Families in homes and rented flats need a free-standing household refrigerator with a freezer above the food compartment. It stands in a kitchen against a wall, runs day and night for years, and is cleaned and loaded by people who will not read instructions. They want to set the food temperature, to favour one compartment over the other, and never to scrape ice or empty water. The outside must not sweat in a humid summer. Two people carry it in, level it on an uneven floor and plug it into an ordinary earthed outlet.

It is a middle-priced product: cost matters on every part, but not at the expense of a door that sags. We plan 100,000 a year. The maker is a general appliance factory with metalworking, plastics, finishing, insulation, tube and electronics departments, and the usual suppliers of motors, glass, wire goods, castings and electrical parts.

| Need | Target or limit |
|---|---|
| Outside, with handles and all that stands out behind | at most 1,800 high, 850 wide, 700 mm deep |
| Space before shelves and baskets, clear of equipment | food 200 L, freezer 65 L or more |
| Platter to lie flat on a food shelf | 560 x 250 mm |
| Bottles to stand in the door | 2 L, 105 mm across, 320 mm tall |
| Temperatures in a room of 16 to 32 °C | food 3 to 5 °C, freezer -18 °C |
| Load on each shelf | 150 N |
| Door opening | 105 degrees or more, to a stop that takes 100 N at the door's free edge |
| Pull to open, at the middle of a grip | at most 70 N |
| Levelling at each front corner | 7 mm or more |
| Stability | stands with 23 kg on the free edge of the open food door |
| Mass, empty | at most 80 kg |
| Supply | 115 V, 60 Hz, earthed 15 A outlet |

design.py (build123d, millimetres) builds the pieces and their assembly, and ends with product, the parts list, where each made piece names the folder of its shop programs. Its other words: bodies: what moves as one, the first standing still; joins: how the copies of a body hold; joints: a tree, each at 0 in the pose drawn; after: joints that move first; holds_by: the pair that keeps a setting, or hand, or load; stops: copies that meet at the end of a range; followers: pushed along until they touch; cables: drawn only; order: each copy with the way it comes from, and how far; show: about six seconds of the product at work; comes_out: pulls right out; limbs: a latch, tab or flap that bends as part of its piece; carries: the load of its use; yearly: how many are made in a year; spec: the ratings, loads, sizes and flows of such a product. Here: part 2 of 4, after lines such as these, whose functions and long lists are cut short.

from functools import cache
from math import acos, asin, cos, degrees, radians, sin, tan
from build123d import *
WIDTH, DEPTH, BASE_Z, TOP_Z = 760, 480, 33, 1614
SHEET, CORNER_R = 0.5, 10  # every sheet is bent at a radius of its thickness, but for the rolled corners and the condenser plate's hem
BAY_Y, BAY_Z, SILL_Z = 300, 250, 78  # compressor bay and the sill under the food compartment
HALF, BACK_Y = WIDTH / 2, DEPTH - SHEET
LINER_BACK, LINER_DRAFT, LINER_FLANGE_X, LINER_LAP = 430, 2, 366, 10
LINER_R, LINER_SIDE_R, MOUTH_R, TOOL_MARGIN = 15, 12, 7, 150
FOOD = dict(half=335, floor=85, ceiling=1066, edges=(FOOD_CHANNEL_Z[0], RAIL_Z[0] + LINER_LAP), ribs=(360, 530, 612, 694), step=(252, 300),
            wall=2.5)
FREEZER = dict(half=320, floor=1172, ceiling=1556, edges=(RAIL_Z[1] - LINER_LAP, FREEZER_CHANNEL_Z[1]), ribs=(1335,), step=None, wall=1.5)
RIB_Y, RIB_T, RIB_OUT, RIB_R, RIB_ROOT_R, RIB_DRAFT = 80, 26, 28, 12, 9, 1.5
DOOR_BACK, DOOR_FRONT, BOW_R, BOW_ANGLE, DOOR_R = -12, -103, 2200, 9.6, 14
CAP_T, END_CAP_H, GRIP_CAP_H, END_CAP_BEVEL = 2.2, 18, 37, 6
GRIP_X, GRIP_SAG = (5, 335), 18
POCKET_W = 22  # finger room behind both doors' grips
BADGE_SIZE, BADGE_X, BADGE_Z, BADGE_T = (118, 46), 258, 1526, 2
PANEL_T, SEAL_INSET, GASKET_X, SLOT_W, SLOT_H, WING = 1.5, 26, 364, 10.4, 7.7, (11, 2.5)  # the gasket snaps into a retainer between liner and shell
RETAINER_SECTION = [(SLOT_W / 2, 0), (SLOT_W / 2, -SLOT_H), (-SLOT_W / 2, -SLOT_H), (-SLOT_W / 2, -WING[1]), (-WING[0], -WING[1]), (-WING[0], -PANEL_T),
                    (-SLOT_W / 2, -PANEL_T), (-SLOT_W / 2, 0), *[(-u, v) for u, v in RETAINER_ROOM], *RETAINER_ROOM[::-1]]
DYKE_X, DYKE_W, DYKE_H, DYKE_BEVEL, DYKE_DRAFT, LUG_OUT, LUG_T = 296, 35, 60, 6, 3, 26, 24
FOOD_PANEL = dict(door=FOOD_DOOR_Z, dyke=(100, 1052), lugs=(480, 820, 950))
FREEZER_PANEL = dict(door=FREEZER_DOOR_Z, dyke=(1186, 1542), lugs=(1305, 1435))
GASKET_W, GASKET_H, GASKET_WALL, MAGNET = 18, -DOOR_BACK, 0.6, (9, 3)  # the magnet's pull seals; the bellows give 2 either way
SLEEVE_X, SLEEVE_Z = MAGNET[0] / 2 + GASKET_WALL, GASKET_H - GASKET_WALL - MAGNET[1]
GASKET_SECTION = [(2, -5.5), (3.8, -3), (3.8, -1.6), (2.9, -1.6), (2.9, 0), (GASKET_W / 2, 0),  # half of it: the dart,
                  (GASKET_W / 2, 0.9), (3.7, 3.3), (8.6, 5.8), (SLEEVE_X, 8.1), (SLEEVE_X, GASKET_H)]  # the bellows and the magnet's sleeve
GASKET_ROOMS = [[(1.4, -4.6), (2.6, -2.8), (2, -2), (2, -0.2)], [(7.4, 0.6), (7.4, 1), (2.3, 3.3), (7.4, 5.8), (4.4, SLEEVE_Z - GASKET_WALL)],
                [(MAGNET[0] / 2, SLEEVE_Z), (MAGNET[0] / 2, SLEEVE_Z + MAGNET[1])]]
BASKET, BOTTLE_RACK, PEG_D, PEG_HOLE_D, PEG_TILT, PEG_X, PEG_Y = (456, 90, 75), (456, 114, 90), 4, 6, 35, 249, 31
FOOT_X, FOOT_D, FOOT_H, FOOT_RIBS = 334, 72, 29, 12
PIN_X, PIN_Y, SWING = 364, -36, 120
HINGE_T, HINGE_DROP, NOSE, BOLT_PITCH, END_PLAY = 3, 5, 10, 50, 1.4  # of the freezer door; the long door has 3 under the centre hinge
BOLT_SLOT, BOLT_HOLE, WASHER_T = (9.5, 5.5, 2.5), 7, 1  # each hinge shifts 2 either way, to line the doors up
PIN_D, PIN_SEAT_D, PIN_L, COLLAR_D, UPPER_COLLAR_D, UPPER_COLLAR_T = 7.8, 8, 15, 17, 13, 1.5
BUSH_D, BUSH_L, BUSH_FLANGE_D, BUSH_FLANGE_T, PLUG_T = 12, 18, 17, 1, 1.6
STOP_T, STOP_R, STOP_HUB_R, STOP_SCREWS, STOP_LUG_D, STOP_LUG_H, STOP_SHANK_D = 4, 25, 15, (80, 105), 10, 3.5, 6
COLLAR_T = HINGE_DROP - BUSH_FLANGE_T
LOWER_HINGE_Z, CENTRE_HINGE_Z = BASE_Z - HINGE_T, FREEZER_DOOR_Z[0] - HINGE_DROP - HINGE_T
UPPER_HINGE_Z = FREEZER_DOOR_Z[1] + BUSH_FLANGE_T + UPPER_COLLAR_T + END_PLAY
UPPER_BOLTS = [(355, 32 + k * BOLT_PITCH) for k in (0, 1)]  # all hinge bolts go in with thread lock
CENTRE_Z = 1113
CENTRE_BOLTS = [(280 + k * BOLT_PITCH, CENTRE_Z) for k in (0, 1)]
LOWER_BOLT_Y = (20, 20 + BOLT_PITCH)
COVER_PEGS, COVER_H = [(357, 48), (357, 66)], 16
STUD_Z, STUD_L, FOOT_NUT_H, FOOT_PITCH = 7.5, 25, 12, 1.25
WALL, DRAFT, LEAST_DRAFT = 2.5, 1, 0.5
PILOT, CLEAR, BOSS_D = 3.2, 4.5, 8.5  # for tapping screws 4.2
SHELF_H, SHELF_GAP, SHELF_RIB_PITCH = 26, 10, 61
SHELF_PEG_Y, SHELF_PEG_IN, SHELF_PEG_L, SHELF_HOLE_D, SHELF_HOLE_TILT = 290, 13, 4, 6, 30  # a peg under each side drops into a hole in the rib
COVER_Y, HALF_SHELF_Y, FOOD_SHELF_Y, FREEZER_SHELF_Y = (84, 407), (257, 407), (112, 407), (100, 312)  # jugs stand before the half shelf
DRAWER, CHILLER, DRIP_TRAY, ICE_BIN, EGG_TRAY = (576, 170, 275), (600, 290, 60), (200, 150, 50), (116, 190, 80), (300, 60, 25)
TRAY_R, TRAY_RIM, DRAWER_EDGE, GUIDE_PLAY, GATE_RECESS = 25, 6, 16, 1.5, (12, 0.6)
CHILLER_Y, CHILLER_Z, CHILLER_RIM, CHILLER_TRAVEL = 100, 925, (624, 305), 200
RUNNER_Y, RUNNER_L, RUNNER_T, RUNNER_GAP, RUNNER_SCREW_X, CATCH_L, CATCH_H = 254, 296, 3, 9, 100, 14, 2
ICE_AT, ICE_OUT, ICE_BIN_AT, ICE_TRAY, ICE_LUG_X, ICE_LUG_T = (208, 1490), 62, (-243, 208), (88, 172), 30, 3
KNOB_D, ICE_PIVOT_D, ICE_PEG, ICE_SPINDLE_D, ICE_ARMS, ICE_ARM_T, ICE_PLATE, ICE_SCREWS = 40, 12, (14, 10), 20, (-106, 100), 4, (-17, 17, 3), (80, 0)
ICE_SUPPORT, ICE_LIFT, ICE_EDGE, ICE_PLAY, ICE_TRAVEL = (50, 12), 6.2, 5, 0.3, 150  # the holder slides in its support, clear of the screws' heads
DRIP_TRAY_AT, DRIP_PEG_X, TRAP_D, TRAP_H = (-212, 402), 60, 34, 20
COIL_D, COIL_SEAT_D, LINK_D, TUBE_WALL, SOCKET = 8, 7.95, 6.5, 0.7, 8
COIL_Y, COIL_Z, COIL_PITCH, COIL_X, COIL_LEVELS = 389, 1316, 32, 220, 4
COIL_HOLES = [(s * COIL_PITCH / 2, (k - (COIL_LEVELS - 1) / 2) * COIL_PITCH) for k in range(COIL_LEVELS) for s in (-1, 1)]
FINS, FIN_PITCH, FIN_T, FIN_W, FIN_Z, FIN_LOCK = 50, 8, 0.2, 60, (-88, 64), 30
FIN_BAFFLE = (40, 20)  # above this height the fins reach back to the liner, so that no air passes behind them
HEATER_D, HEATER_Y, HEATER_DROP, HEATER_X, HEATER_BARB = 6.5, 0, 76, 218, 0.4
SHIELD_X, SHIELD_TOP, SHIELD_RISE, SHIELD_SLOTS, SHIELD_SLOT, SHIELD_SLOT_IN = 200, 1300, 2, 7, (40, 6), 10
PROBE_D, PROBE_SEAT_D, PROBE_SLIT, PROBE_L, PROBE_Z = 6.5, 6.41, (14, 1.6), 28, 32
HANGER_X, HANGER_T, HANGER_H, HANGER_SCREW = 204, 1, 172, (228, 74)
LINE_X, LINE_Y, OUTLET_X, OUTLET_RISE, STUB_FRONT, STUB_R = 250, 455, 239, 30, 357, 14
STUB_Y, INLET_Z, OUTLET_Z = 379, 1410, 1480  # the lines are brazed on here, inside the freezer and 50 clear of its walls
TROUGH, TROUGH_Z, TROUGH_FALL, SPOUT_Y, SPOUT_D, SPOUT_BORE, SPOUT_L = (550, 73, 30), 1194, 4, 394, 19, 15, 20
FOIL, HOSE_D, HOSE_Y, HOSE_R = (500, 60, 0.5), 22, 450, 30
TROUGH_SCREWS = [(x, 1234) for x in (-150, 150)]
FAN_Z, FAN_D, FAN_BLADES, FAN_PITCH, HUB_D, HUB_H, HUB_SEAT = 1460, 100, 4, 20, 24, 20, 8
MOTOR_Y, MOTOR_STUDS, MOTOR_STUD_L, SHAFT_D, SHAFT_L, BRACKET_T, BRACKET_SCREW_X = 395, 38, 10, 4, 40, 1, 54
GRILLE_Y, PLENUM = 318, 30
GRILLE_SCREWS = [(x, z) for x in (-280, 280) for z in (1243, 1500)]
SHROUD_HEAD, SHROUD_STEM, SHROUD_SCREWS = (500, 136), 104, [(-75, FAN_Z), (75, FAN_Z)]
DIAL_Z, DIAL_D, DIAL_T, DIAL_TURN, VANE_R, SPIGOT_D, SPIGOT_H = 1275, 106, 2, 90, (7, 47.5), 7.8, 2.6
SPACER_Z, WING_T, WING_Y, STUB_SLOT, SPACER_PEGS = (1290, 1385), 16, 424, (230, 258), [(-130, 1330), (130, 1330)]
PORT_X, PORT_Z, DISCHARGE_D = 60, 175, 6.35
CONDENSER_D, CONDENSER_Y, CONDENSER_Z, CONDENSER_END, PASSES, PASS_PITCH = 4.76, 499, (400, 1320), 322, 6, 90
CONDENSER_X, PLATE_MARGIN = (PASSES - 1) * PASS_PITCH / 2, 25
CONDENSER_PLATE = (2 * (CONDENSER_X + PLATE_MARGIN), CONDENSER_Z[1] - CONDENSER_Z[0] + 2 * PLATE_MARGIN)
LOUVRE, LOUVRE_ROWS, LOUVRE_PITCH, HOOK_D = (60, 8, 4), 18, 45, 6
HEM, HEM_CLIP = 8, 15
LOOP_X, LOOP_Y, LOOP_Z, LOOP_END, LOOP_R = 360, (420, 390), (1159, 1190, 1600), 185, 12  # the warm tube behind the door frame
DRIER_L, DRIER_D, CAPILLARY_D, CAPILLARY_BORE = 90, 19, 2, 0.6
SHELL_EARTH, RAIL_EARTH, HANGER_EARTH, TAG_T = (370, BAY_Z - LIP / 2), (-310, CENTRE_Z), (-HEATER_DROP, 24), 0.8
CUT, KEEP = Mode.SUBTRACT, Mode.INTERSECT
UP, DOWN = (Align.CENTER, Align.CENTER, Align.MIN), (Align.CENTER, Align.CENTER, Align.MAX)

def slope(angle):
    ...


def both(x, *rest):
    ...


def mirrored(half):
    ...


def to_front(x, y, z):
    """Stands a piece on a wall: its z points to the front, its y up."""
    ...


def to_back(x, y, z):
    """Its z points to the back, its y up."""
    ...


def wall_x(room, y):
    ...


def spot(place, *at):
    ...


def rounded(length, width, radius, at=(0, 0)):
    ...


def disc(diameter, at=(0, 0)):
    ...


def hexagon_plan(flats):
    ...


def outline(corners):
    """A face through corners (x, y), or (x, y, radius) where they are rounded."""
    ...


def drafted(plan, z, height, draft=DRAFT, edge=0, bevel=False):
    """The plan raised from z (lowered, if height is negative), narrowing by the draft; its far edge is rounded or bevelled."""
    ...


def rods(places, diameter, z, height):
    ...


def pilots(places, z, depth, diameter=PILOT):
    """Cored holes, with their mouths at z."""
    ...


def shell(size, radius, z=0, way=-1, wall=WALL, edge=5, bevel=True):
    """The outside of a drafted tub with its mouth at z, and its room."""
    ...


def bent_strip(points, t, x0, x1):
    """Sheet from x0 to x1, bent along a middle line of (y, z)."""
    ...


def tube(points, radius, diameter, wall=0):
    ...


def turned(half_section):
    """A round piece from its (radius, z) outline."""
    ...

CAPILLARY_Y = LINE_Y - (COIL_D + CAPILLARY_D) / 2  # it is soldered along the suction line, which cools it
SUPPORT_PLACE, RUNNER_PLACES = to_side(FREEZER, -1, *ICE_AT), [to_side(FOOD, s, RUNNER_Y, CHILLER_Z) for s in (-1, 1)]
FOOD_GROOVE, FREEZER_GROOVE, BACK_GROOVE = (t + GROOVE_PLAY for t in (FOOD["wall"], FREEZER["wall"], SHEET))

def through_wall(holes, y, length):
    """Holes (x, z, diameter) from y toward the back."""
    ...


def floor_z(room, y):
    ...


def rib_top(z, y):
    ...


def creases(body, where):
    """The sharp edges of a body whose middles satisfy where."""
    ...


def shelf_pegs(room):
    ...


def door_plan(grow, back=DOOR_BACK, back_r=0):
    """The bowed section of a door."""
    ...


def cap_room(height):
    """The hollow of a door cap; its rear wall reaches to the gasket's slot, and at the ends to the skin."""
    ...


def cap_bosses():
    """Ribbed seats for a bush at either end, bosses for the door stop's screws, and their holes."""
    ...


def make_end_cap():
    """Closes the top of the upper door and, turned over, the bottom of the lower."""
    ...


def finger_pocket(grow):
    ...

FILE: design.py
@cache
def grip_cap(side):
    """Before it is turned over, its grip is at the right (1) or the left (-1), and the bosses for the door stop are at the right.
    The pocket runs right across, so that the two moulds differ only in the scoop."""
    bosses, holes = cap_bosses()
    left, right = sorted(side * x for x in GRIP_X)
    with BuildPart() as cap:
        add(drafted(door_plan(CAP_T + 0.2), GRIP_CAP_H, -GRIP_CAP_H, LEAST_DRAFT))
        add(cap_room(GRIP_CAP_H), mode=CUT)
        add(bosses + [finger_pocket(CAP_T)])
        add(holes + [finger_pocket(0)], mode=CUT)
        with BuildSketch(Plane.XZ):
            with BuildLine():
                Line((left, 0), (right, 0))
                ThreePointArc((left, 0), ((left + right) / 2, GRIP_SAG), (right, 0))
            make_face()
        scoop = extrude(amount=-DOOR_FRONT + 10, dir=(0, -1, 0), mode=Mode.PRIVATE)
        add(scoop - Solid.extrude(door_plan(-POCKET_W / 2, back=5), (0, 0, GRIP_CAP_H)), mode=CUT)
    return cap.part


def make_food_grip_cap():
    """Turned over, on top of the food door, its grip is at the left."""
    return grip_cap(1)


def make_freezer_grip_cap():
    """Upright, under the freezer door, its grip is at the left too, far from the hinge."""
    return grip_cap(-1)


def cap_places(door):
    """The lower and the upper cap of a door."""
    return Pos(0, 0, door[0]), Pos(0, 0, door[1]) * Rot(0, 180, 0)


def make_badge():
    with BuildPart() as badge:
        with BuildSketch(Plane.XY.offset(-2)):
            Ellipse(BADGE_SIZE[0] / 2, BADGE_SIZE[1] / 2)
        extrude(amount=BADGE_T + 3)
        with BuildSketch(Plane.XZ):
            with Locations((0, -BOW_R)):
                Circle(BOW_R + BADGE_T)
                Circle(BOW_R, mode=CUT)
        extrude(amount=BADGE_SIZE[1], both=True, mode=KEEP)
    return badge.part


PANEL_PLACE = to_back(0, DOOR_BACK - PANEL_T, 0)


def seal_height(panel):
    return panel["door"][1] - panel["door"][0] - 2 * SEAL_INSET


def seal_plan(panel, grow):
    return rounded(2 * (GASKET_X + grow), seal_height(panel) + 2 * grow, 0, (0, sum(panel["door"]) / 2))


@cache
def panel_form(door, dyke, lugs, grow=0):
    """The shape that a door liner is drawn over: a raised dyke, and the lugs that carry the baskets."""
    inner, tip, half_t = DYKE_X - DYKE_W - grow, DYKE_X - DYKE_W - LUG_OUT - grow, LUG_T / 2 + grow
    right = [(inner, dyke[0] + DYKE_W + grow, 16 - grow)]
    for z in lugs:
        right += [(inner, z - half_t, 10 - grow), (tip, z - half_t, 11 + grow), (tip, z + half_t, 11 + grow), (inner, z + half_t, 10 - grow)]
    right += [(inner, dyke[1] - DYKE_W - grow, 16 - grow)]
    with BuildPart() as form:
        with Locations((0, sum(door) / 2, grow)):
            Box(WIDTH + 40, door[1] - door[0] + 40, 20, align=DOWN)
        add(drafted(rounded(2 * (DYKE_X + grow), dyke[1] - dyke[0] + 2 * grow, 30 + grow, (0, sum(dyke) / 2)), grow, DYKE_H, DYKE_DRAFT))
        add(drafted(outline(right + [(-x, z, r) for x, z, r in reversed(right)]), DYKE_H + grow, -DYKE_H, DYKE_DRAFT), mode=CUT)
        chamfer(form.faces().sort_by(Axis.Z)[-1].edges(), DYKE_BEVEL + grow / 2)
        chamfer(creases(form.part, lambda p: p.Z > DYKE_H - 2 * DYKE_BEVEL), DYKE_BEVEL / 3)
    return form.part


def lug_top(z):
    """Height of a basket's lug at its peg."""
    return z + LUG_T / 2 + PANEL_T + (DYKE_H - PEG_Y) * slope(DYKE_DRAFT)


def peg_seats(panel):
    """The holes for the baskets' pegs; they lean away from the door, so that the punch passes the lug above."""
    return [Pos(*at, lug_top(z) - PANEL_T / 2) * Rot(-PEG_TILT, 0, 0) for z in panel["lugs"] for at in both(PEG_X, DOOR_BACK + PEG_Y)]


def door_liner(panel):
    with BuildPart() as sheet:
        add(panel_form(**panel, grow=PANEL_T))
        extrude(seal_plan(panel, -SLOT_W / 2 - 0.3), 2 * DYKE_H, mode=KEEP)
        add(panel_form(**panel), mode=CUT)
        add([PANEL_PLACE.inverse() * seat * Solid.make_cylinder(PEG_HOLE_D / 2, 10, Plane.XY.offset(-5)) for seat in peg_seats(panel)], mode=CUT)
    return sheet.part


def make_food_door_liner():
    return door_liner(FOOD_PANEL)


def make_freezer_door_liner():
    return door_liner(FREEZER_PANEL)


def door_foam(panel, caps):
    low, high = panel["door"]
    with BuildPart() as foam:
        extrude(Pos(0, 0, low + CAP_T) * door_plan(-SHEET, back=DOOR_BACK - PANEL_T), high - low - 2 * CAP_T, dir=(0, 0, 1))
        add(PANEL_PLACE * (panel_form(**panel) & Solid.extrude(Pos(0, 0, -5) * seal_plan(panel, -15), (0, 0, 2 * DYKE_H))))
        for inner, depth in ((SLOT_W / 2, SLOT_H), WING):
            groove = seal_plan(panel, SLOT_W / 2).make_holes([seal_plan(panel, -inner).wire()])
            add(to_back(0, DOOR_BACK, 0) * Solid.extrude(groove, (0, 0, -depth)), mode=CUT)
        add([place * cap for place, cap in zip(cap_places(panel["door"]), caps)], mode=CUT)
        add([room for z in panel["lugs"] for room in rods(both(PEG_X, DOOR_BACK + PEG_Y), PEG_HOLE_D, lug_top(z), -9)], mode=CUT)
    return Part() + foam.solids().sort_by(SortBy.VOLUME)[-1]


def make_food_door_foam():
    return door_foam(FOOD_PANEL, (make_end_cap(), make_food_grip_cap()))

def make_freezer_door_foam():
    return door_foam(FREEZER_PANEL, (make_freezer_grip_cap(), make_end_cap()))


def mitred(length, section, rooms=()):
    """A side of a door's seal; x runs along it, y out from the opening, z toward the cabinet."""
    with BuildPart() as strip:
        with BuildSketch(Plane.YZ):
            Polygon(*section, align=None)
            for room in rooms:
                Polygon(*mirrored(room), align=None, mode=CUT)
        extrude(amount=length / 2 + GASKET_W, both=True)
        extrude(outline(mirrored([(length / 2 - GASKET_W, -GASKET_W), (length / 2 + GASKET_W, GASKET_W)])), GASKET_W, both=True, mode=KEEP)
    return strip.part


def gasket(length):
    return mitred(length, mirrored(GASKET_SECTION), GASKET_ROOMS)

def magnet(length):
    with BuildPart() as strip:
        with Locations((0, 0, SLEEVE_Z)):
            Box(length - MAGNET[0] - 2, *MAGNET, align=UP)
    return strip.part


def make_gasket_rail():
    return gasket(2 * GASKET_X)


def make_food_gasket_stile():
    return gasket(seal_height(FOOD_PANEL))


def make_freezer_gasket_stile():
    return gasket(seal_height(FREEZER_PANEL))


def make_retainer_rail():
    """Shuts the slot round a door liner against the foam, and takes the gasket's dart."""
    return mitred(2 * GASKET_X, RETAINER_SECTION)


def make_food_retainer_stile():
    return mitred(seal_height(FOOD_PANEL), RETAINER_SECTION)


def make_freezer_retainer_stile():
    return mitred(seal_height(FREEZER_PANEL), RETAINER_SECTION)


def rail_places(panel):
    return [to_back(0, DOOR_BACK, (sum(panel["door"]) + s * seal_height(panel)) / 2) * Rot(0, 0, 90 - s * 90) for s in (-1, 1)]


def stile_places(panel):
    return [to_back(s * GASKET_X, DOOR_BACK, sum(panel["door"]) / 2) * Rot(0, 0, s * 90) for s in (-1, 1)]


def door_tub(size):
    """Its ears lie on two lugs of the door liner, each with a peg in a hole."""
    body, room = shell(size, 16, edge=8)
    y = PEG_Y - 3 - size[1] / 2
    with BuildPart() as basket:
        add(body)
        extrude(rounded(2 * PEG_X + 8, 46, 3, (0, y)), WALL, dir=(0, 0, -1))
        add(room, mode=CUT)
        for x, _ in both(PEG_X, 0):
            with BuildSketch(Plane.YZ.offset(x)):  # a wedge that takes up the lug's draft
                Polygon(*[(y + s * 20, -WALL - 1.5 - s * 20 * slope(DYKE_DRAFT)) for s in (-1, 1)], (y + 20, -1), (y - 20, -1), align=None)
            extrude(amount=WALL / 2, both=True)
            add(drafted(disc(PEG_D, (x, y)), -1, -10))
    return basket.part


def make_door_basket():
    return door_tub(BASKET)


def make_bottle_rack():
    """Takes 2 litre bottles, 105 x 320."""
    return door_tub(BOTTLE_RACK)


def basket_place(z, size=BASKET):
    return Pos(0, DOOR_BACK + 3 + size[1] / 2, lug_top(z) + WALL + 1.5)


def make_egg_tray():
    body, room = shell(EGG_TRAY, 12, way=1, wall=2)
    with BuildPart() as tray:
        add(body)
        add(room, mode=CUT)
        with GridLocations(48, 0, 6, 1):
            Cylinder(18, EGG_TRAY[2], align=UP, mode=CUT)
    return tray.part


# ---------------------------------------------------------------- hinges and feet
def bolt_slots(places):
    return [place * Solid.extrude(rounded(*BOLT_SLOT), (0, 0, HINGE_T)) for place in places]


def make_lower_hinge():
    """Carries the foot and the lower pin; turned over, it carries the left foot."""
    x, y = PIN_X - FOOT_X + NOSE, PIN_Y - NOSE - 2
    with BuildPart() as plate:
        with BuildSketch():
            add(outline([(-22, y, NOSE), (x, y, NOSE), (x, 0, 6), (16, LOWER_BOLT_Y[1] + 14, 6), (-22, LOWER_BOLT_Y[1] + 14, 6)]))
            for places, diameter in (([(0, PIN_Y)], 9), ([(PIN_X - FOOT_X, PIN_Y)], PIN_SEAT_D)):
                with Locations(*places):
                    Circle(diameter / 2, mode=CUT)
        extrude(amount=HINGE_T)
        add(bolt_slots([Pos(0, y) for y in LOWER_BOLT_Y]), mode=CUT)
    return plate.part


def make_centre_hinge():
    z, left, right, y = CENTRE_HINGE_Z + HINGE_T / 2, CENTRE_BOLTS[0][0] - 12, PIN_X + NOSE, PIN_Y - NOSE - 2
    with BuildPart() as hinge:
        add(bent_strip([(y, z), (-HINGE_T / 2, z), (-HINGE_T / 2, CENTRE_Z - 8)], HINGE_T, left, right))
        extrude(outline([(left, 5), (left, -20, 4), (PIN_X - 20, y, 20), (right, y, NOSE), (right, 5)]), TOP_Z, dir=(0, 0, 1), mode=KEEP)
        add(rods([(PIN_X, PIN_Y)], PIN_SEAT_D, CENTRE_HINGE_Z, HINGE_T) + bolt_slots([to_front(x, 0, z) for x, z in CENTRE_BOLTS]), mode=CUT)
    return hinge.part


UPPER_HINGE_X, UPPER_HINGE_Y = (PIN_X - 24, PIN_X + NOSE), (PIN_Y - NOSE - 2, UPPER_BOLTS[1][1] + 12)


def make_upper_hinge():
    """Joggled up from the cabinet's top to pass over the door."""
    high, low = UPPER_HINGE_Z + HINGE_T / 2, TOP_Z + HINGE_T / 2
    with BuildPart() as hinge:
        add(bent_strip([(UPPER_HINGE_Y[0], high), (-5, high), (13, low), (UPPER_HINGE_Y[1], low)], HINGE_T, *UPPER_HINGE_X))
        fillet(hinge.edges().filter_by(Axis.Z), NOSE)
        for places, diameter in ((COVER_PEGS, PEG_D), ([(PIN_X, PIN_Y)], PIN_SEAT_D)):
            add(rods(places, diameter, TOP_Z, 20), mode=CUT)
        add(bolt_slots([Pos(*at, TOP_Z) for at in UPPER_BOLTS]), mode=CUT)
    return hinge.part


def cover_step():
    """What is left off the hinge cover, over the door."""
    return Solid.make_box(200, 100, 50, Plane((PIN_X - 100, -100, UPPER_HINGE_Z - 1 - 50)))


def make_hinge_cover():
    size = (UPPER_HINGE_X[1] - UPPER_HINGE_X[0] + 6, UPPER_HINGE_Y[1] - UPPER_HINGE_Y[0] + 6, COVER_H)
    body, room = [Pos(sum(UPPER_HINGE_X) / 2, sum(UPPER_HINGE_Y) / 2) * s for s in shell(size, NOSE + 2, TOP_Z, 1, 2, edge=3, bevel=False)]
    with BuildPart() as cover:
        add(body)
        add([room, cover_step()], mode=CUT)
        for at in COVER_PEGS:
            add(drafted(disc(PEG_D + 0.5, at), TOP_Z + COVER_H - 1, HINGE_T + 1 - COVER_H, LEAST_DRAFT))
        add(rods(COVER_PEGS, PEG_D + 0.08, TOP_Z + HINGE_T, 0.3 - HINGE_T))
    return cover.part


def pin_profile(collar, tail=0, across=COLLAR_D):
    """The collar stands on z = 0 and is welded to the hinge; the shank under it fills the hinge's hole."""
    r, top, end = PIN_D / 2, collar + PIN_L, -HINGE_T - tail
    return [(0, end), (r - 0.6, end), (r, end + 0.6), (r, 0), (across / 2, 0), (across / 2, collar), (r, collar), (r, top - 0.6), (r - 0.6, top), (0, top)]


def make_lower_pin():
    return turned(pin_profile(COLLAR_T))


def make_centre_pin():
    return turned(pin_profile(COLLAR_T, PIN_L))


def make_upper_pin():
    return turned(pin_profile(UPPER_COLLAR_T, across=UPPER_COLLAR_D))


def flanged(bore, length, thickness):
    """A part that is pressed into a cap's seat, its flange under z = 0."""
    r, flange = BUSH_D / 2 + 0.04, BUSH_FLANGE_D / 2
    return [(bore / 2, -thickness), (flange, -thickness), (flange, 0), (r, 0), (r - (length - 1) * slope(LEAST_DRAFT), length - 1), (r - 0.6, length)]


def make_hinge_bush():
    bore = PIN_D + 0.2
    return turned(flanged(bore, BUSH_L, BUSH_FLANGE_T) + [(bore / 2 + (BUSH_L + BUSH_FLANGE_T) * slope(LEAST_DRAFT), BUSH_L)])


def make_hinge_plug():
    """Shuts the unused seat in the top of a door."""
    return turned(flanged(0, 8, PLUG_T) + [(4.4, 8), (4.2, 0), (0, 0)])


STOP_ANGLE = acos((NOSE + STOP_LUG_D / 2) / STOP_R) - radians(SWING)
STOP_LUG = (STOP_R * cos(STOP_ANGLE), STOP_R * sin(STOP_ANGLE))
LUG_PROFILE = [(0, -STOP_LUG_H), (STOP_LUG_D / 2 - 0.5, -STOP_LUG_H), (STOP_LUG_D / 2, 0.5 - STOP_LUG_H), (STOP_LUG_D / 2, 0),
               (STOP_SHANK_D / 2 - 0.05, 0), (STOP_SHANK_D / 2 - 0.05, STOP_T - 0.2), (0, STOP_T - 0.2)]


def make_door_stop():
    """Screwed under a door, round the bush's flange. Its lug meets the hinge's edge at full opening, and its bore bears on the pin's collar."""
    (x, y), hub, rim, tail = STOP_LUG, STOP_HUB_R, STOP_SHANK_D / 2 + 1.5 * STOP_T, -STOP_SCREWS[1] - 9
    with BuildPart() as stop:
        extrude(outline([(tail, -8.5, 6), (-15, y - rim, 20), (hub + 3.5, y - rim, rim), (hub, hub + 1, hub - 1), (tail, 8.5, 6)]), STOP_T, dir=(0, 0, -1))
        for places, diameter in (([(-along, 0) for along in STOP_SCREWS], CLEAR), ([(0, 0)], COLLAR_D + 0.4), ([STOP_LUG], STOP_SHANK_D)):
            add(rods(places, diameter, 0, -STOP_T), mode=CUT)
    return stop.part


def make_stop_lug():
    return turned(LUG_PROFILE)


def make_foot():
    """A ribbed wheel, moulded round the head of its stud."""
    core, rib = FOOT_D - 3, 5
    with BuildPart() as foot:
        add(drafted(disc(core), FOOT_H, -FOOT_H, edge=3))
        add([Rot(0, 0, k * 360 / FOOT_RIBS) * drafted(disc(rib, (FOOT_D / 2 - rib / 2, 0)), FOOT_H, 3 - FOOT_H) for k in range(FOOT_RIBS)])
        add(drafted(disc(core - 2 * WALL), FOOT_H, 3 - FOOT_H), mode=CUT)
        add([drafted(disc(20), 2, STUD_Z + 1)] + [Rot(0, 0, k * 60) * drafted(rounded(core - 4, 2, 0), 2, STUD_Z) for k in range(3)])
        add(Pos(0, 0, STUD_Z) * Rot(180, 0, 0) * make_foot_stud(), mode=CUT)
    return foot.part


# ---------------------------------------------------------------- shelves and trays
def between_ribs(room, span, inset=0):
    """A plan that follows the liner's drafted walls; its front edge is y = 0."""
    length = span[1] - span[0]
    front, rear = (wall_x(room, span[0] + y) - SHELF_GAP - inset for y in (inset, length - inset))
    return outline([(s * x, y, 8 - inset) for s, x, y in ((-1, front, inset), (1, front, inset), (1, rear, length - inset), (-1, rear, length - inset))])


SHELF_SEAT = Plane((0, 0, -SHELF_H), (1, 0, 0), (0, -slope(RIB_DRAFT), 1))


def shelf(room, span):
    """The deck is level; its rim follows the slope of the ribs, and two pegs keep it from sliding out."""
    length = span[1] - span[0]
    bays = 2 * round(length / SHELF_RIB_PITCH / 2) + 1
    with BuildPart() as deck:
        add(drafted(between_ribs(room, span), -SHELF_H, SHELF_H, edge=1.5, bevel=True))
        add(drafted(between_ribs(room, span, WALL), -SHELF_H, SHELF_H - WALL), mode=CUT)
        for y in (length * k / bays for k in range(1, bays)):
            add(drafted(rounded(2 * (wall_x(room, span[0] + y) - SHELF_GAP) - 3, 1.8, 0, (0, y)), -2, -SHELF_H, LEAST_DRAFT))
        split(bisect_by=SHELF_SEAT)
        for x, y in shelf_pegs(room):
            add(drafted(disc(PEG_D + 0.4, (x, y - span[0])), -2, 2 - SHELF_H - SHELF_PEG_L + (y - span[0]) * slope(RIB_DRAFT), LEAST_DRAFT))
    return deck.part


def make_food_shelf():
    return shelf(FOOD, FOOD_SHELF_Y)


def make_half_shelf():
    return shelf(FOOD, HALF_SHELF_Y)


def make_drawer_cover():
    """The lowest shelf; two cheeks hang from it and guide the drawer's rim."""
    x = DRAWER[0] / 2 + TRAY_RIM + GUIDE_PLAY + WALL / 2 - 0.3
    with BuildPart() as cover:
        add(shelf(FOOD, COVER_Y))
        add([drafted(rounded(WALL, DRAWER[1], 0, at), -2, -40, LEAST_DRAFT) for at in both(x, DRAWER[1] / 2 + 6)])
    return cover.part


def make_freezer_shelf():
    return shelf(FREEZER, FREEZER_SHELF_Y)


def shelf_place(z, span):
    return Pos(0, span[0], rib_top(z, span[0]) + SHELF_H)


def tray(size, rim, edge, at=(0, 0), bevel=True):
    body, room = [Pos(*at) * s for s in shell(size, TRAY_R, edge=edge, bevel=bevel)]
    with BuildPart() as tub:
        add(body)
        extrude(rim, WALL, dir=(0, 0, -1))
        add(room, mode=CUT)
    return tub.part


def make_vegetable_drawer():
    """The rim is widened at the front, as a grip. The gate lies in a recess, clear of the liner."""
    with BuildPart() as drawer:
        add(tray(DRAWER, rounded(DRAWER[0] + 2 * TRAY_RIM, DRAWER[1] + 4 * TRAY_RIM, 10, (0, -TRAY_RIM)), DRAWER_EDGE, bevel=False))
        add(rods([(0, 0)], GATE_RECESS[0], -DRAWER[2], GATE_RECESS[1]), mode=CUT)
    return drawer.part


SKID_X, THROAT = CHILLER_RIM[0] / 2 - 3, RUNNER_GAP - 2 * CATCH_H


def make_chiller_runner():
    """A channel on the liner's side, the same on both. Its lips guide the chiller's tub, and the catches in its mouth stop the tray's skid."""
    reach, front = wall_x(FOOD, RUNNER_Y) - CHILLER[0] / 2 - 1, -RUNNER_L / 2
    with BuildPart() as runner:
        extrude(rounded(RUNNER_L, RUNNER_GAP + 2 * RUNNER_T, 0), RUNNER_T, dir=(0, 0, 1))
        for s in (-1, 1):
            lip = [(front, THROAT / 2), (front + CATCH_L, THROAT / 2), (front + CATCH_L, RUNNER_GAP / 2), (-front, RUNNER_GAP / 2), *both(-front, RUNNER_GAP / 2 + RUNNER_T)[::-1]]
            add(drafted(outline([(x, s * y) for x, y in lip]), RUNNER_T, 2 * reach, LEAST_DRAFT))
        split(bisect_by=Plane((0, 0, reach), z_dir=(slope(LINER_DRAFT), 0, 1)), keep=Keep.BOTTOM)
        add(rods(both(RUNNER_SCREW_X, 0), CLEAR, 0, RUNNER_T), mode=CUT)
    return runner.part


def make_chiller_tray():
    """Its rim runs in the runners, and a tongue stops it against the liner. Lifted, its skids pass the catches."""
    middle, end = CHILLER_RIM[1] / 2, CHILLER_RIM[1] - 10
    catch = spot(RUNNER_PLACES[1], CATCH_L - RUNNER_L / 2, 0, wall_x(FOOD, CHILLER_Y + CATCH_L) - SKID_X)[1] - CHILLER_Y + CHILLER_TRAVEL
    with BuildPart() as chiller:
        add(tray(CHILLER, rounded(*CHILLER_RIM, 8, (0, middle)) + rounded(120, 60, 8, (0, LINER_BACK - CHILLER_Y - 30)), 10, (0, middle)))
        add([Solid.extrude(Pos(0, 0, -WALL) * rounded(2, end - catch, 0, at), (0, 0, 0.1 - CATCH_H)) for at in both(SKID_X, (catch + end) / 2)])
    return chiller.part


def make_drip_tray():
    """The discharge line lies in it and boils the water off; the drain ends in a cup, as a trap."""
    trap, floor = (0, HOSE_Y - DRIP_TRAY_AT[1]), WALL - DRIP_TRAY[2]
    with BuildPart() as tub:
        add(tray(DRIP_TRAY, rounded(DRIP_TRAY[0] + TRAY_RIM, DRIP_TRAY[1] + TRAY_RIM, TRAY_R + TRAY_RIM / 2), 6))
        add(rods(both(DRIP_PEG_X, 0), PEG_D, -DRIP_TRAY[2], -3) + [drafted(disc(TRAP_D, trap), floor, TRAP_H)])
        add(drafted(disc(TRAP_D - 3.4, trap), floor + TRAP_H, -TRAP_H), mode=CUT)
    return tub.part


def make_ice_bin():
    body, room = shell(ICE_BIN, 10, wall=2)
    with BuildPart() as tub:
        add(body)
        add(room, mode=CUT)
    return tub.part


def bearing_pins():
    front, rear = ICE_ARMS
    return [Solid.make_cylinder(d / 2 + 0.15, 60, Plane((x, 0, ICE_OUT), z_dir=(s, 0, 0))) for s, x, d in ((-1, front + ICE_ARM_T, ICE_SPINDLE_D), (1, ICE_TRAY[1] / 2, ICE_PIVOT_D))]


def ice_support_section():
    """Two lips and two ribs make the track."""
    (width, height), (low, high, thick) = ICE_SUPPORT, ICE_PLATE
    lip, track, under = high + 1.5, high + ICE_EDGE + ICE_PLAY, ICE_LIFT + thick + ICE_PLAY
    half = [(lip - 4, WALL), (lip - 4, ICE_LIFT), (lip - 2, ICE_LIFT), (lip - 2, WALL), (track, WALL), (track, under), (lip, under), (lip, height), (width / 2, height), (width / 2, 0)]
    return mirrored(half)


ICE_SUPPORT_X = (ICE_ARMS[0] + ICE_ARM_T / 2, ICE_ARMS[1] + ICE_ARM_T / 2)


def make_ice_support():
    """Screwed to the freezer's left wall."""
    with BuildPart() as support:
        extrude(Plane.YZ.offset(ICE_SUPPORT_X[0]) * outline(ice_support_section()), ICE_SUPPORT_X[1] - ICE_SUPPORT_X[0], dir=(1, 0, 0))
        add(rods(both(*ICE_SCREWS), CLEAR, 0, WALL), mode=CUT)
    return support.part


def make_ice_holder():
    """Pulls out of its support with the tray, to be filled at the tap; two ears stop it on the way in.
    Its arms have closed bearings, and a ledge on the rear one stops the tray's lug both ways."""
    (front, rear), (low, high, thick), reach = ICE_ARMS, ICE_PLATE, ICE_OUT + ICE_LUG_X + 10
    with BuildPart() as holder:
        for length, width, x in ((rear - front + ICE_ARM_T, high - low + 2 * ICE_EDGE, (front + rear) / 2), (ICE_ARM_T, ICE_SUPPORT[0], front)):
            extrude(rounded(length, width, 0, (x, (low + high) / 2)), thick, dir=(0, 0, 1))
        for x, length in ((front, ICE_OUT + ICE_SPINDLE_D - 4), (rear, reach)):
            add(drafted(rounded(ICE_ARM_T, high - low, 0, (x, (low + high) / 2)), thick, length - thick, LEAST_DRAFT))
        ledge = (ICE_OUT - ICE_LUG_X - 9 - thick) * slope(LEAST_DRAFT) - (ICE_LUG_T + ICE_ARM_T) / 2
        add(drafted(rounded(13, ICE_ARM_T, 0, (rear - 6, ledge)), thick, reach - thick, LEAST_DRAFT))
        add(bearing_pins(), mode=CUT)
    return holder.part


PIVOT_PLACES = (to_front(0, -ICE_TRAY[1] / 2, 0), to_back(0, ICE_TRAY[1] / 2, 0))


def pivot_cores():
    return [place * drafted(disc(ICE_PIVOT_D - 3), 55, -55, LEAST_DRAFT) for place in PIVOT_PLACES]


def ice_peg(tight=0):
    """A tapered hexagon, rooted 1 deep in the tray's end bar."""
    return drafted(hexagon_plan(ICE_PEG[0] + tight), -1, ICE_PEG[1] + 1)

def make_ice_tray():
    """Turned over until its lug stops, it twists between its end bars and sheds the cubes. It is turned back by hand"""
    width, length = ICE_TRAY
    cells = [(x, 33 * k) for x in (-20.5, 20.5) for k in range(-2, 3)]
    with BuildPart() as cubes:
        extrude(rounded(width, length, 3), 1, both=True)
        add([drafted(rounded(width - 8, WALL, 0, (0, s * (length - WALL) / 2)), 0, high) for s in (-1, 1) for high in (-8, 8)])
        extrude(rounded(18, 13, 1, (-ICE_LUG_X, length / 2 + 4.5)), ICE_LUG_T / 2, both=True)
        add(PIVOT_PLACES[0] * ice_peg(0.08))
        add([PIVOT_PLACES[1] * rod for rod in rods([(0, 0)], ICE_PIVOT_D, -1, ICE_ARMS[1] - length / 2 + 7)])
        add([drafted(rounded(38, 30, 8, at), 0, -22, 12) for at in cells])
        add([drafted(rounded(35, 27, 6.5, at), 1, -21.4, 12) for at in cells] + pivot_cores(), mode=CUT)
    return cubes.part


def make_ice_knob():
    """Its spindle runs in the holder's front arm and is pressed on the tray's hexagon."""
    (flats, peg), length = ICE_PEG, ICE_ARM_T / 2 - ICE_ARMS[0] - ICE_TRAY[1] / 2
    with BuildPart() as knob:
        add(rods([(0, 0)], KNOB_D, 0, WALL) + [drafted(rounded(KNOB_D - 4, 3, 0), WALL, 12), drafted(disc(ICE_SPINDLE_D), 0, 0.5 - length)])
        add([Pos(0, 0, -length) * ice_peg(), drafted(disc(flats - 1), peg - length, length - peg)], mode=CUT)
    return knob.part

# ---------------------------------------------------------------- evaporator, fan and air ways
HAIRPIN_X, BEND_R = COIL_X - SOCKET + COIL_PITCH / 2, COIL_PITCH / 2
HAIRPIN = [(COIL_X, -BEND_R, 0), (-HAIRPIN_X, -BEND_R, 0), (-HAIRPIN_X, BEND_R, 0), (COIL_X, BEND_R, 0)]
RETURN_BEND = [(0, 0, -BEND_R), (2 * BEND_R, 0, -BEND_R), (2 * BEND_R, 0, BEND_R), (0, 0, BEND_R)]
INLET_STUB, OUTLET_STUB = (
    [(COIL_X - SOCKET, COIL_Y + BEND_R, z), (x, COIL_Y + BEND_R, z), (x, STUB_FRONT, z + rise), (LINE_X, STUB_FRONT, end), (LINE_X, STUB_Y, end)]
    for x, z, rise, end in ((LINE_X, COIL_Z + COIL_HOLES[0][1], 0, INLET_Z), (OUTLET_X, COIL_Z + COIL_HOLES[-1][1], OUTLET_RISE, OUTLET_Z)))
HEATER_NOTCH = [(-FIN_W / 2, 4.5), (HEATER_Y - 1.7, HEATER_D / 2 - HEATER_BARB), (HEATER_Y - 0.6, HEATER_D / 2), (HEATER_Y + HEATER_D / 2, HEATER_D / 2, HEATER_D / 2 - 0.1)]  # half of it
FIN_OUTLINE = [*both(FIN_W / 2, FIN_Z[0]), (FIN_W / 2, FIN_BAFFLE[1]), FIN_BAFFLE, (FIN_BAFFLE[0], FIN_Z[1]), (-FIN_W / 2, FIN_Z[1]),
               *[(y, s * z - HEATER_DROP, *r) for s in (1, -1) for y, z, *r in HEATER_NOTCH[::s]]]


def make_hairpin():
    return tube(HAIRPIN, BEND_R, COIL_D, TUBE_WALL)


def make_return_bend():
    return tube(RETURN_BEND, BEND_R, LINK_D, TUBE_WALL)


def make_inlet_stub():
    return tube(INLET_STUB, STUB_R, LINK_D, TUBE_WALL)


def make_outlet_stub():
    return tube(OUTLET_STUB, STUB_R, LINK_D, TUBE_WALL)


def make_fin_stack():
    """The heater snaps into the ends of slots in the fins, in the middle of the stack."""
    plate = outline(FIN_OUTLINE).make_holes([disc(COIL_SEAT_D, at).wire() for at in COIL_HOLES])
    locks = [Solid.extrude(rounded(FIN_T, FIN_LOCK, 0, at), (0, 0, (FINS - 1) * FIN_PITCH)) for at in both((FIN_W - FIN_T) / 2, 0)]
    with BuildPart() as stack:
        add(locks + [Solid.extrude(Pos(0, 0, k * FIN_PITCH) * plate, (0, 0, FIN_T)) for k in range(FINS)])
    return stack.part


def make_evaporator_hanger():
    y = LINER_BACK - COIL_Y - HANGER_T / 2
    with BuildPart() as hanger:
        add(bent_strip([(-FIN_W / 2, HANGER_T / 2), (y, HANGER_T / 2), (y, HANGER_SCREW[0] - HANGER_X + 9)], HANGER_T, -HANGER_H / 2, HANGER_H / 2))
        probes = both(PROBE_Z, 0)
        add(rods([(z, y) for y, z in COIL_HOLES], COIL_SEAT_D, 0, HANGER_T) + rods(probes, PROBE_SEAT_D, 0, HANGER_T), mode=CUT)
        add([Solid.extrude(rounded(*slit, 0, at), (0, 0, HANGER_T)) for at in probes for slit in (PROBE_SLIT, PROBE_SLIT[::-1])], mode=CUT)  # four tongues grip a probe
        for at in both(HANGER_H / 2, -FIN_W / 2):
            extrude(rounded(40, FIN_W + 20, 3, at), HANGER_T, dir=(0, 0, 1), mode=CUT)  # clear of the heater, whose heat must not reach the liner
        add(rods([HANGER_EARTH], CLEAR, 0, HANGER_T), mode=CUT)
        add(through_wall([(x, z, CLEAR) for x, z in both(HANGER_SCREW[1], HANGER_SCREW[0] - HANGER_X)], y - 1, 2), mode=CUT)
    return hanger.part


def above_fall(z):
    """All that lies over the trough's two slopes, which meet at z."""
    x = TROUGH[0]
    return extrude(Plane.XZ * outline([(0, z), *mirrored([(x, z + x * slope(TROUGH_FALL)), (x, 100)])]), 100, both=True, mode=Mode.PRIVATE)


def make_drain_trough():
    """Its floor falls from both ends to a spout in the middle. Its back lies on the liner at y = 0."""
    (length, width, height), spout = TROUGH, (0, SPOUT_Y - LINER_BACK)
    heel = Plane((0, 0, 9), z_dir=(0, -3, 1))  # clears the liner's rounded corner
    with BuildPart() as trough:
        add(drafted(rounded(length, width + 10, 6, (0, 5 - width / 2)), height, -height - 1) & above_fall(0))
        split(bisect_by=heel)
        add(drafted(disc(SPOUT_D + 0.45, spout), 1.5, -SPOUT_L - 1.5, LEAST_DRAFT))
        room = drafted(rounded(length - 2 * WALL, width - 2 * WALL, 3.5, (0, -width / 2)), height, -height) & above_fall(WALL)
        add(room.split(heel.offset(WALL)), mode=CUT)
        for x, z in TROUGH_SCREWS:
            add(drafted(rounded(20, 10, 0, (x, 5 - WALL)), height, z - TROUGH_Z - height + 8, LEAST_DRAFT))
        split(bisect_by=Plane.XZ)
        add(trough_pins() + pilots([spout], 2 * WALL, -SPOUT_L - 2 * WALL, SPOUT_BORE + 0.5), mode=CUT)
    return trough.part


def trough_pins():
    return through_wall([(x, z - TROUGH_Z, CLEAR) for x, z in TROUGH_SCREWS], -WALL, WALL)


def make_heat_shield():
    """Keeps the heater's glow off the trough and the liner; the water runs through its slots. The trough's screws hold it."""
    y, z, run = LINER_BACK - WALL - SHEET / 2, TROUGH_Z + TROUGH[2] + 1.5 * SHEET, TROUGH[1] - 2 * WALL
    with BuildPart() as shield:
        add(bent_strip([(y, SHIELD_TOP), (y, z), (y - run, z + SHIELD_RISE)], SHEET, -SHIELD_X, SHIELD_X))
        add(through_wall([(*at, CLEAR) for at in TROUGH_SCREWS], y - SHEET, 2 * SHEET), mode=CUT)
        with BuildSketch(Plane((0, y, z), (1, 0, 0), (0, SHIELD_RISE, run))):
            with Locations((0, -SHIELD_SLOT_IN)), GridLocations(2 * SHIELD_X / SHIELD_SLOTS, 0, SHIELD_SLOTS, 1):
                RectangleRounded(*SHIELD_SLOT, 1)
        extrude(amount=SHEET, both=True, mode=CUT)
    return shield.part


def make_motor_bracket():
    low, high, x = BRACKET_T / 2, LINER_BACK - MOTOR_Y + BRACKET_T / 2, BRACKET_SCREW_X
    with BuildPart() as bracket:
        add(bent_strip(mirrored([(10 - x, high), (10 - x, low), (-x - 9, low)][::-1]), BRACKET_T, -13, 13))
        add(rods([(0, y) for y in (-x, x, -MOTOR_STUDS / 2, MOTOR_STUDS / 2)], CLEAR, 0, high + 1), mode=CUT)
        extrude(rounded(15.5, 30, 1), high + 1, dir=(0, 0, 1), mode=CUT)  # window for the bearing
    return bracket.part


BLADE_PLANE = Plane((0, 0, HUB_H / 2), (1, 0, 0), (0, -slope(FAN_PITCH), 1))


def blade_column():
    """What one blade covers, seen along the shaft."""
    plan = outline([(4, -2.5), (34, -22, 6), (FAN_D / 2 - 3, -18, 5), (FAN_D / 2, 0, 40), (FAN_D / 2 - 3, 18, 5), (34, 22, 6), (4, 2.5)])
    return Solid.extrude(plan, (0, 0, HUB_H))


def under_blade():
    return blade_column().split(BLADE_PLANE, Keep.BOTTOM)


def make_fan():
    with BuildPart() as fan:
        add(drafted(disc(HUB_D), 0, HUB_H, edge=3))
        blade = blade_column() & BLADE_PLANE * Solid.make_box(2 * FAN_D, 2 * FAN_D, 1.8, Plane((-FAN_D, -FAN_D, -0.9)))
        root = under_blade() & drafted(disc(HUB_D + 0.8), HUB_H, -HUB_H)  # under a blade the hub's draft is reversed
        add([Rot(0, 0, k * 360 / FAN_BLADES) * part for k in range(FAN_BLADES) for part in (blade, root)])
        add(drafted(disc(HUB_D - 4), 0, HUB_H - 2), mode=CUT)
        add(drafted(disc(BOSS_D), HUB_H - 1, 1 - HUB_H))
        add(rods([(0, 0)], SHAFT_D - 0.08, 0, HUB_SEAT) + pilots([(0, 0)], HUB_H, HUB_SEAT - HUB_H, SHAFT_D + 0.8), mode=CUT)
    return fan.part


GRILLE_PLACE, GRILLE_POST = to_front(0, GRILLE_Y + WALL, 0), LINER_BACK - GRILLE_Y - WALL


def vane_windows():
    """A quarter ring for each vane of the air dial; its straight edges are the dial's stops."""
    with BuildSketch() as windows:
        with PolarLocations(0, 2), Locations((DIAL_T / 2 + 0.05, -DIAL_T / 2 - 0.05)):
            Rectangle(DIAL_D, DIAL_D, align=(Align.MAX, Align.MIN))
        Circle(VANE_R[1] + 1, mode=KEEP)
        Circle(VANE_R[0] - 0.5, mode=CUT)
    return windows.sketch


def make_fan_grille():
    """The freezer's rear panel: outlets above, return slots below, and the seat of the air dial."""
    x, low = wall_x(FREEZER, GRILLE_Y) - 1.5, floor_z(FREEZER, GRILLE_Y) + 1.5
    middle = (FREEZER["floor"] + FREEZER["ceiling"]) / 2
    with BuildPart() as grille:
        with BuildSketch():
            add(rounded(2 * x, 2 * (middle - low), LINER_SIDE_R, (0, middle)))
            with Locations(*both(x, FREEZER["ribs"][0])):
                RectangleRounded(52, 50, 6, mode=CUT)
            with Locations(*both(165, FAN_Z)), GridLocations(72, 32, 2, 2):
                SlotOverall(62, 5, mode=CUT)  # narrow, so that the fan's pressure drives air down the ducts
            with Locations(*both(160, low + 32)), GridLocations(72, 16, 2, 3):
                SlotOverall(62, 8, mode=CUT)
            add(Pos(0, DIAL_Z) * vane_windows(), mode=CUT)
        extrude(amount=WALL)
        with Locations((0, DIAL_Z, WALL)), PolarLocations(DIAL_D / 2 + 6, 4, 90, DIAL_TURN, endpoint=True):
            Box(7, 1.2, 0.6, mode=CUT)  # ticks
        add([drafted(rounded(18, 18, 0, at), 0, -GRILLE_POST) for at in GRILLE_SCREWS])
        add([drafted(rounded(14, 14, 0, at), WALL, -GRILLE_POST) for at in GRILLE_SCREWS] + rods(GRILLE_SCREWS, CLEAR, 0, -GRILLE_POST), mode=CUT)
        add([drafted(disc(BOSS_D, at), 0, -PLENUM, LEAST_DRAFT) for at in SHROUD_SCREWS] + [drafted(disc(BOSS_D, (0, DIAL_Z)), 0, 1.5 - PLENUM, LEAST_DRAFT)])
        add(rods([(0, DIAL_Z)], SPIGOT_D, WALL, SPIGOT_H) + [drafted(disc(4, at), 0, -20, LEAST_DRAFT) for at in SPACER_PEGS])
        add(pilots(SHROUD_SCREWS, -PLENUM, 15) + pilots(SHROUD_SCREWS, WALL, -PLENUM / 2, 5), mode=CUT)
        add(pilots([(0, DIAL_Z)], WALL + SPIGOT_H, -16.5) + pilots([(0, DIAL_Z)], 1.5 - PLENUM, PLENUM / 2, 5), mode=CUT)
    return grille.part


def shroud_body(inset):
    x, stem, z = SHROUD_HEAD[0] / 2 - inset, SHROUD_STEM / 2 - inset, SHROUD_HEAD[1] / 2 - inset
    right = [(stem, FREEZER["floor"] - 30 - inset, 1.5), (stem, FAN_Z - z, 20 + inset), (x, FAN_Z - z, 20 - inset), (x, FAN_Z + z, 20 - inset)]
    return drafted(outline(right + [(-u, v, r) for u, v, r in reversed(right)]), 0, inset - PLENUM - WALL)


SHROUD_FOOT = Plane((0, floor_z(FREEZER, GRILLE_Y + PLENUM) + 2.5, 0), (1, 0, 0), (0, 1, -slope(DRAFT)))


def make_fan_shroud():
    """Makes the pressure room behind the grille; its stem is open over the ducts to the food compartment."""
    with BuildPart() as shroud:
        add(shroud_body(0))
        add(drafted(disc(FAN_D + 10, (0, FAN_Z)), -PLENUM, -14))
        add([shroud_body(WALL), drafted(disc(FAN_D + 6, (0, FAN_Z)), -PLENUM, -14)] + rods(SHROUD_SCREWS, CLEAR, -PLENUM, -WALL), mode=CUT)
        split(bisect_by=SHROUD_FOOT)
    return shroud.part


def make_air_dial():
    """Its two vanes stand in the shroud's stem; turned level, they throttle the food compartment's air."""
    with BuildPart() as dial:
        with BuildSketch():
            Circle(DIAL_D / 2)
            Circle(SPIGOT_D / 2 + 0.15, mode=CUT)
        extrude(amount=DIAL_T)
        add([drafted(rounded(2.4, length, 0, (0, y)), DIAL_T, 10) for length, y in ((38, 31), (28, -26))])  # pointer and grip
        add([drafted(rounded(DIAL_T, VANE_R[1] - VANE_R[0], 0, (0, s * sum(VANE_R) / 2)), 0, 1.5 - WALL - PLENUM, LEAST_DRAFT) for s in (-1, 1)])
    return dial.part


def spacer_pins():
    return through_wall([(*at, 3.2) for at in SPACER_PEGS], GRILLE_Y - 30, 55)


def make_evaporator_spacer():
    """Fills the room before and beside the evaporator, so that the returning air has to pass through the fins."""
    front, rear, x = GRILLE_Y + WALL, COIL_Y - FIN_W / 2 - 0.5, HANGER_X + HANGER_T + 1
    wings = mirrored([(x, rear), (x, WING_Y), (wall_x(FREEZER, WING_Y) - 3, WING_Y), (wall_x(FREEZER, front) - 1, front)])
    with BuildPart() as spacer:
        extrude(Pos(0, 0, SPACER_Z[1]) * outline(wings), WING_T, dir=(0, 0, -1))
        with Locations((0, (front + rear) / 2, SPACER_Z[0])):
            Box(2 * x, rear - front, SPACER_Z[1] - SPACER_Z[0], align=UP)
        with BuildSketch():
            add(rounded(SHROUD_STEM + 10, 2 * (PLENUM + WALL + 0.5), 1, (0, front)))
            add(rounded(STUB_SLOT[1] - STUB_SLOT[0], 2 * (WING_Y - STUB_FRONT + 7), 5, (sum(STUB_SLOT) / 2, WING_Y)))
        extrude(amount=TOP_Z, mode=CUT)
        add(spacer_pins(), mode=CUT)
    return spacer.part


# ---------------------------------------------------------------- compressor and condenser
PORT_END, PASS_R, CAPILLARY_R, DRIER_Z = PORT_Z - SOCKET, PASS_PITCH / 2, 6, LOOP_END + SOCKET - DRIER_L
SERPENTINE = [(k * PASS_PITCH - CONDENSER_X, CONDENSER_Y, CONDENSER_Z[(k + end) % 2]) for k in range(PASSES) for end in (0, 1)]
CONDENSER = [(-CONDENSER_X, CONDENSER_Y, CONDENSER_END), *SERPENTINE[1:-1], (CONDENSER_X, CONDENSER_Y, CONDENSER_END)]
TRAY_COIL = [(DRIP_TRAY_AT[0] + x, DRIP_TRAY_AT[1] + 12 - k * COIL_PITCH, BASE_Z + 10) for k, ends in enumerate(((75, -75), (-75, 60), (60, -75))) for x in ends]
DISCHARGE = [(-PORT_X, LINE_Y, PORT_END), (-PORT_X, LINE_Y, PORT_Z + 30), (*TRAY_COIL[0][:2], PORT_Z + 30), *TRAY_COIL,
             (*TRAY_COIL[-1][:2], 110), (-CONDENSER_X, CONDENSER_Y, 110), (-CONDENSER_X, CONDENSER_Y, CONDENSER_END + SOCKET)]
LIQUID_Z, FRAME_Y = LOOP_END - 22, 2 * SHEET + FREEZER_GROOVE + CONDENSER_D / 2
LIQUID = [(CONDENSER_X, CONDENSER_Y, CONDENSER_END + SOCKET), (CONDENSER_X, CONDENSER_Y, LIQUID_Z), (CONDENSER_X, LOOP_Y[0], LIQUID_Z), (LOOP_X, LOOP_Y[0], LIQUID_Z), (LOOP_X, LOOP_Y[0], LOOP_END + SOCKET)]
FRAME_LOOP = [(LOOP_X, LOOP_Y[0], LOOP_END), (LOOP_X, LOOP_Y[0], BAY_Z + 90), *[(s * LOOP_X, FRAME_Y, LOOP_Z[k]) for s, k in ((1, 1), (1, 2), (-1, 2), (-1, 0), (1, 0))],
              (LOOP_X, LOOP_Y[1], BAY_Z + 60), (LOOP_X, LOOP_Y[1], LOOP_END)]
CAPILLARY = [(LOOP_X, LOOP_Y[1], DRIER_Z + SOCKET), (LOOP_X, LOOP_Y[1], DRIER_Z - 22), (LOOP_X - 26, LOOP_Y[1], DRIER_Z - 22), (LOOP_X - 26, LOOP_Y[1], BAY_Z - 22),
             (LINE_X, CAPILLARY_Y, BAY_Z - 22), (LINE_X, CAPILLARY_Y, INLET_Z), (LINE_X, STUB_Y - SOCKET, INLET_Z)]
SUCTION = [(LINE_X, STUB_Y - SOCKET, OUTLET_Z), (LINE_X, LINE_Y, OUTLET_Z), (LINE_X, LINE_Y, BAY_Z + 110), (PORT_X, LINE_Y, BAY_Z + 30), (PORT_X, LINE_Y, PORT_END)]
HOSE = [(0, SPOUT_Y, TROUGH_Z - 4), (0, SPOUT_Y, 1135), (0, HOSE_Y, 1085), (0, HOSE_Y, 700), (DRIP_TRAY_AT[0], HOSE_Y, 400), (DRIP_TRAY_AT[0], HOSE_Y, BASE_Z + 9)]
STANDOFF_H = CONDENSER_Y + CONDENSER_D / 2 - BACK_Y
LOUVRES = [(at.position.X, at.position.Y) for at in GridLocations(PASS_PITCH, LOUVRE_PITCH, PASSES - 1, LOUVRE_ROWS)]


def make_discharge_line():
    return tube(DISCHARGE, BEND_R, DISCHARGE_D, TUBE_WALL)


def make_liquid_line():
    return tube(LIQUID, BEND_R, DISCHARGE_D, TUBE_WALL)


def make_frame_loop():
    """Leads the warm liquid along the channels round the freezer's mouth, so that flange and cross rail don't sweat."""
    return tube(FRAME_LOOP, LOOP_R, CONDENSER_D, TUBE_WALL)


def make_condenser_tube():
    return tube(CONDENSER, PASS_R, CONDENSER_D, TUBE_WALL)


def louvre(z):
    length, width, height = LOUVRE
    with BuildPart() as hood:
        extrude(Plane.XZ * outline(mirrored([(length / 2, z), (length / 2 - height, z + height)])), width / 2, both=True)
        extrude(Plane.YZ * outline([(-width / 2, z), (width / 2, z), (-width / 2, z + height)]), length, both=True, mode=KEEP)
    return hood.part


def condenser_plan(inset=0):
    """The condenser plate's outline; its corners are clipped, so that they can be hemmed too."""
    x, y = (size / 2 - inset for size in CONDENSER_PLATE)
    clip = HEM_CLIP - inset * (2 - 2 ** 0.5)
    return outline(mirrored([(x - clip, -y), (x, clip - y), (x, y - clip), (x - clip, y)]))
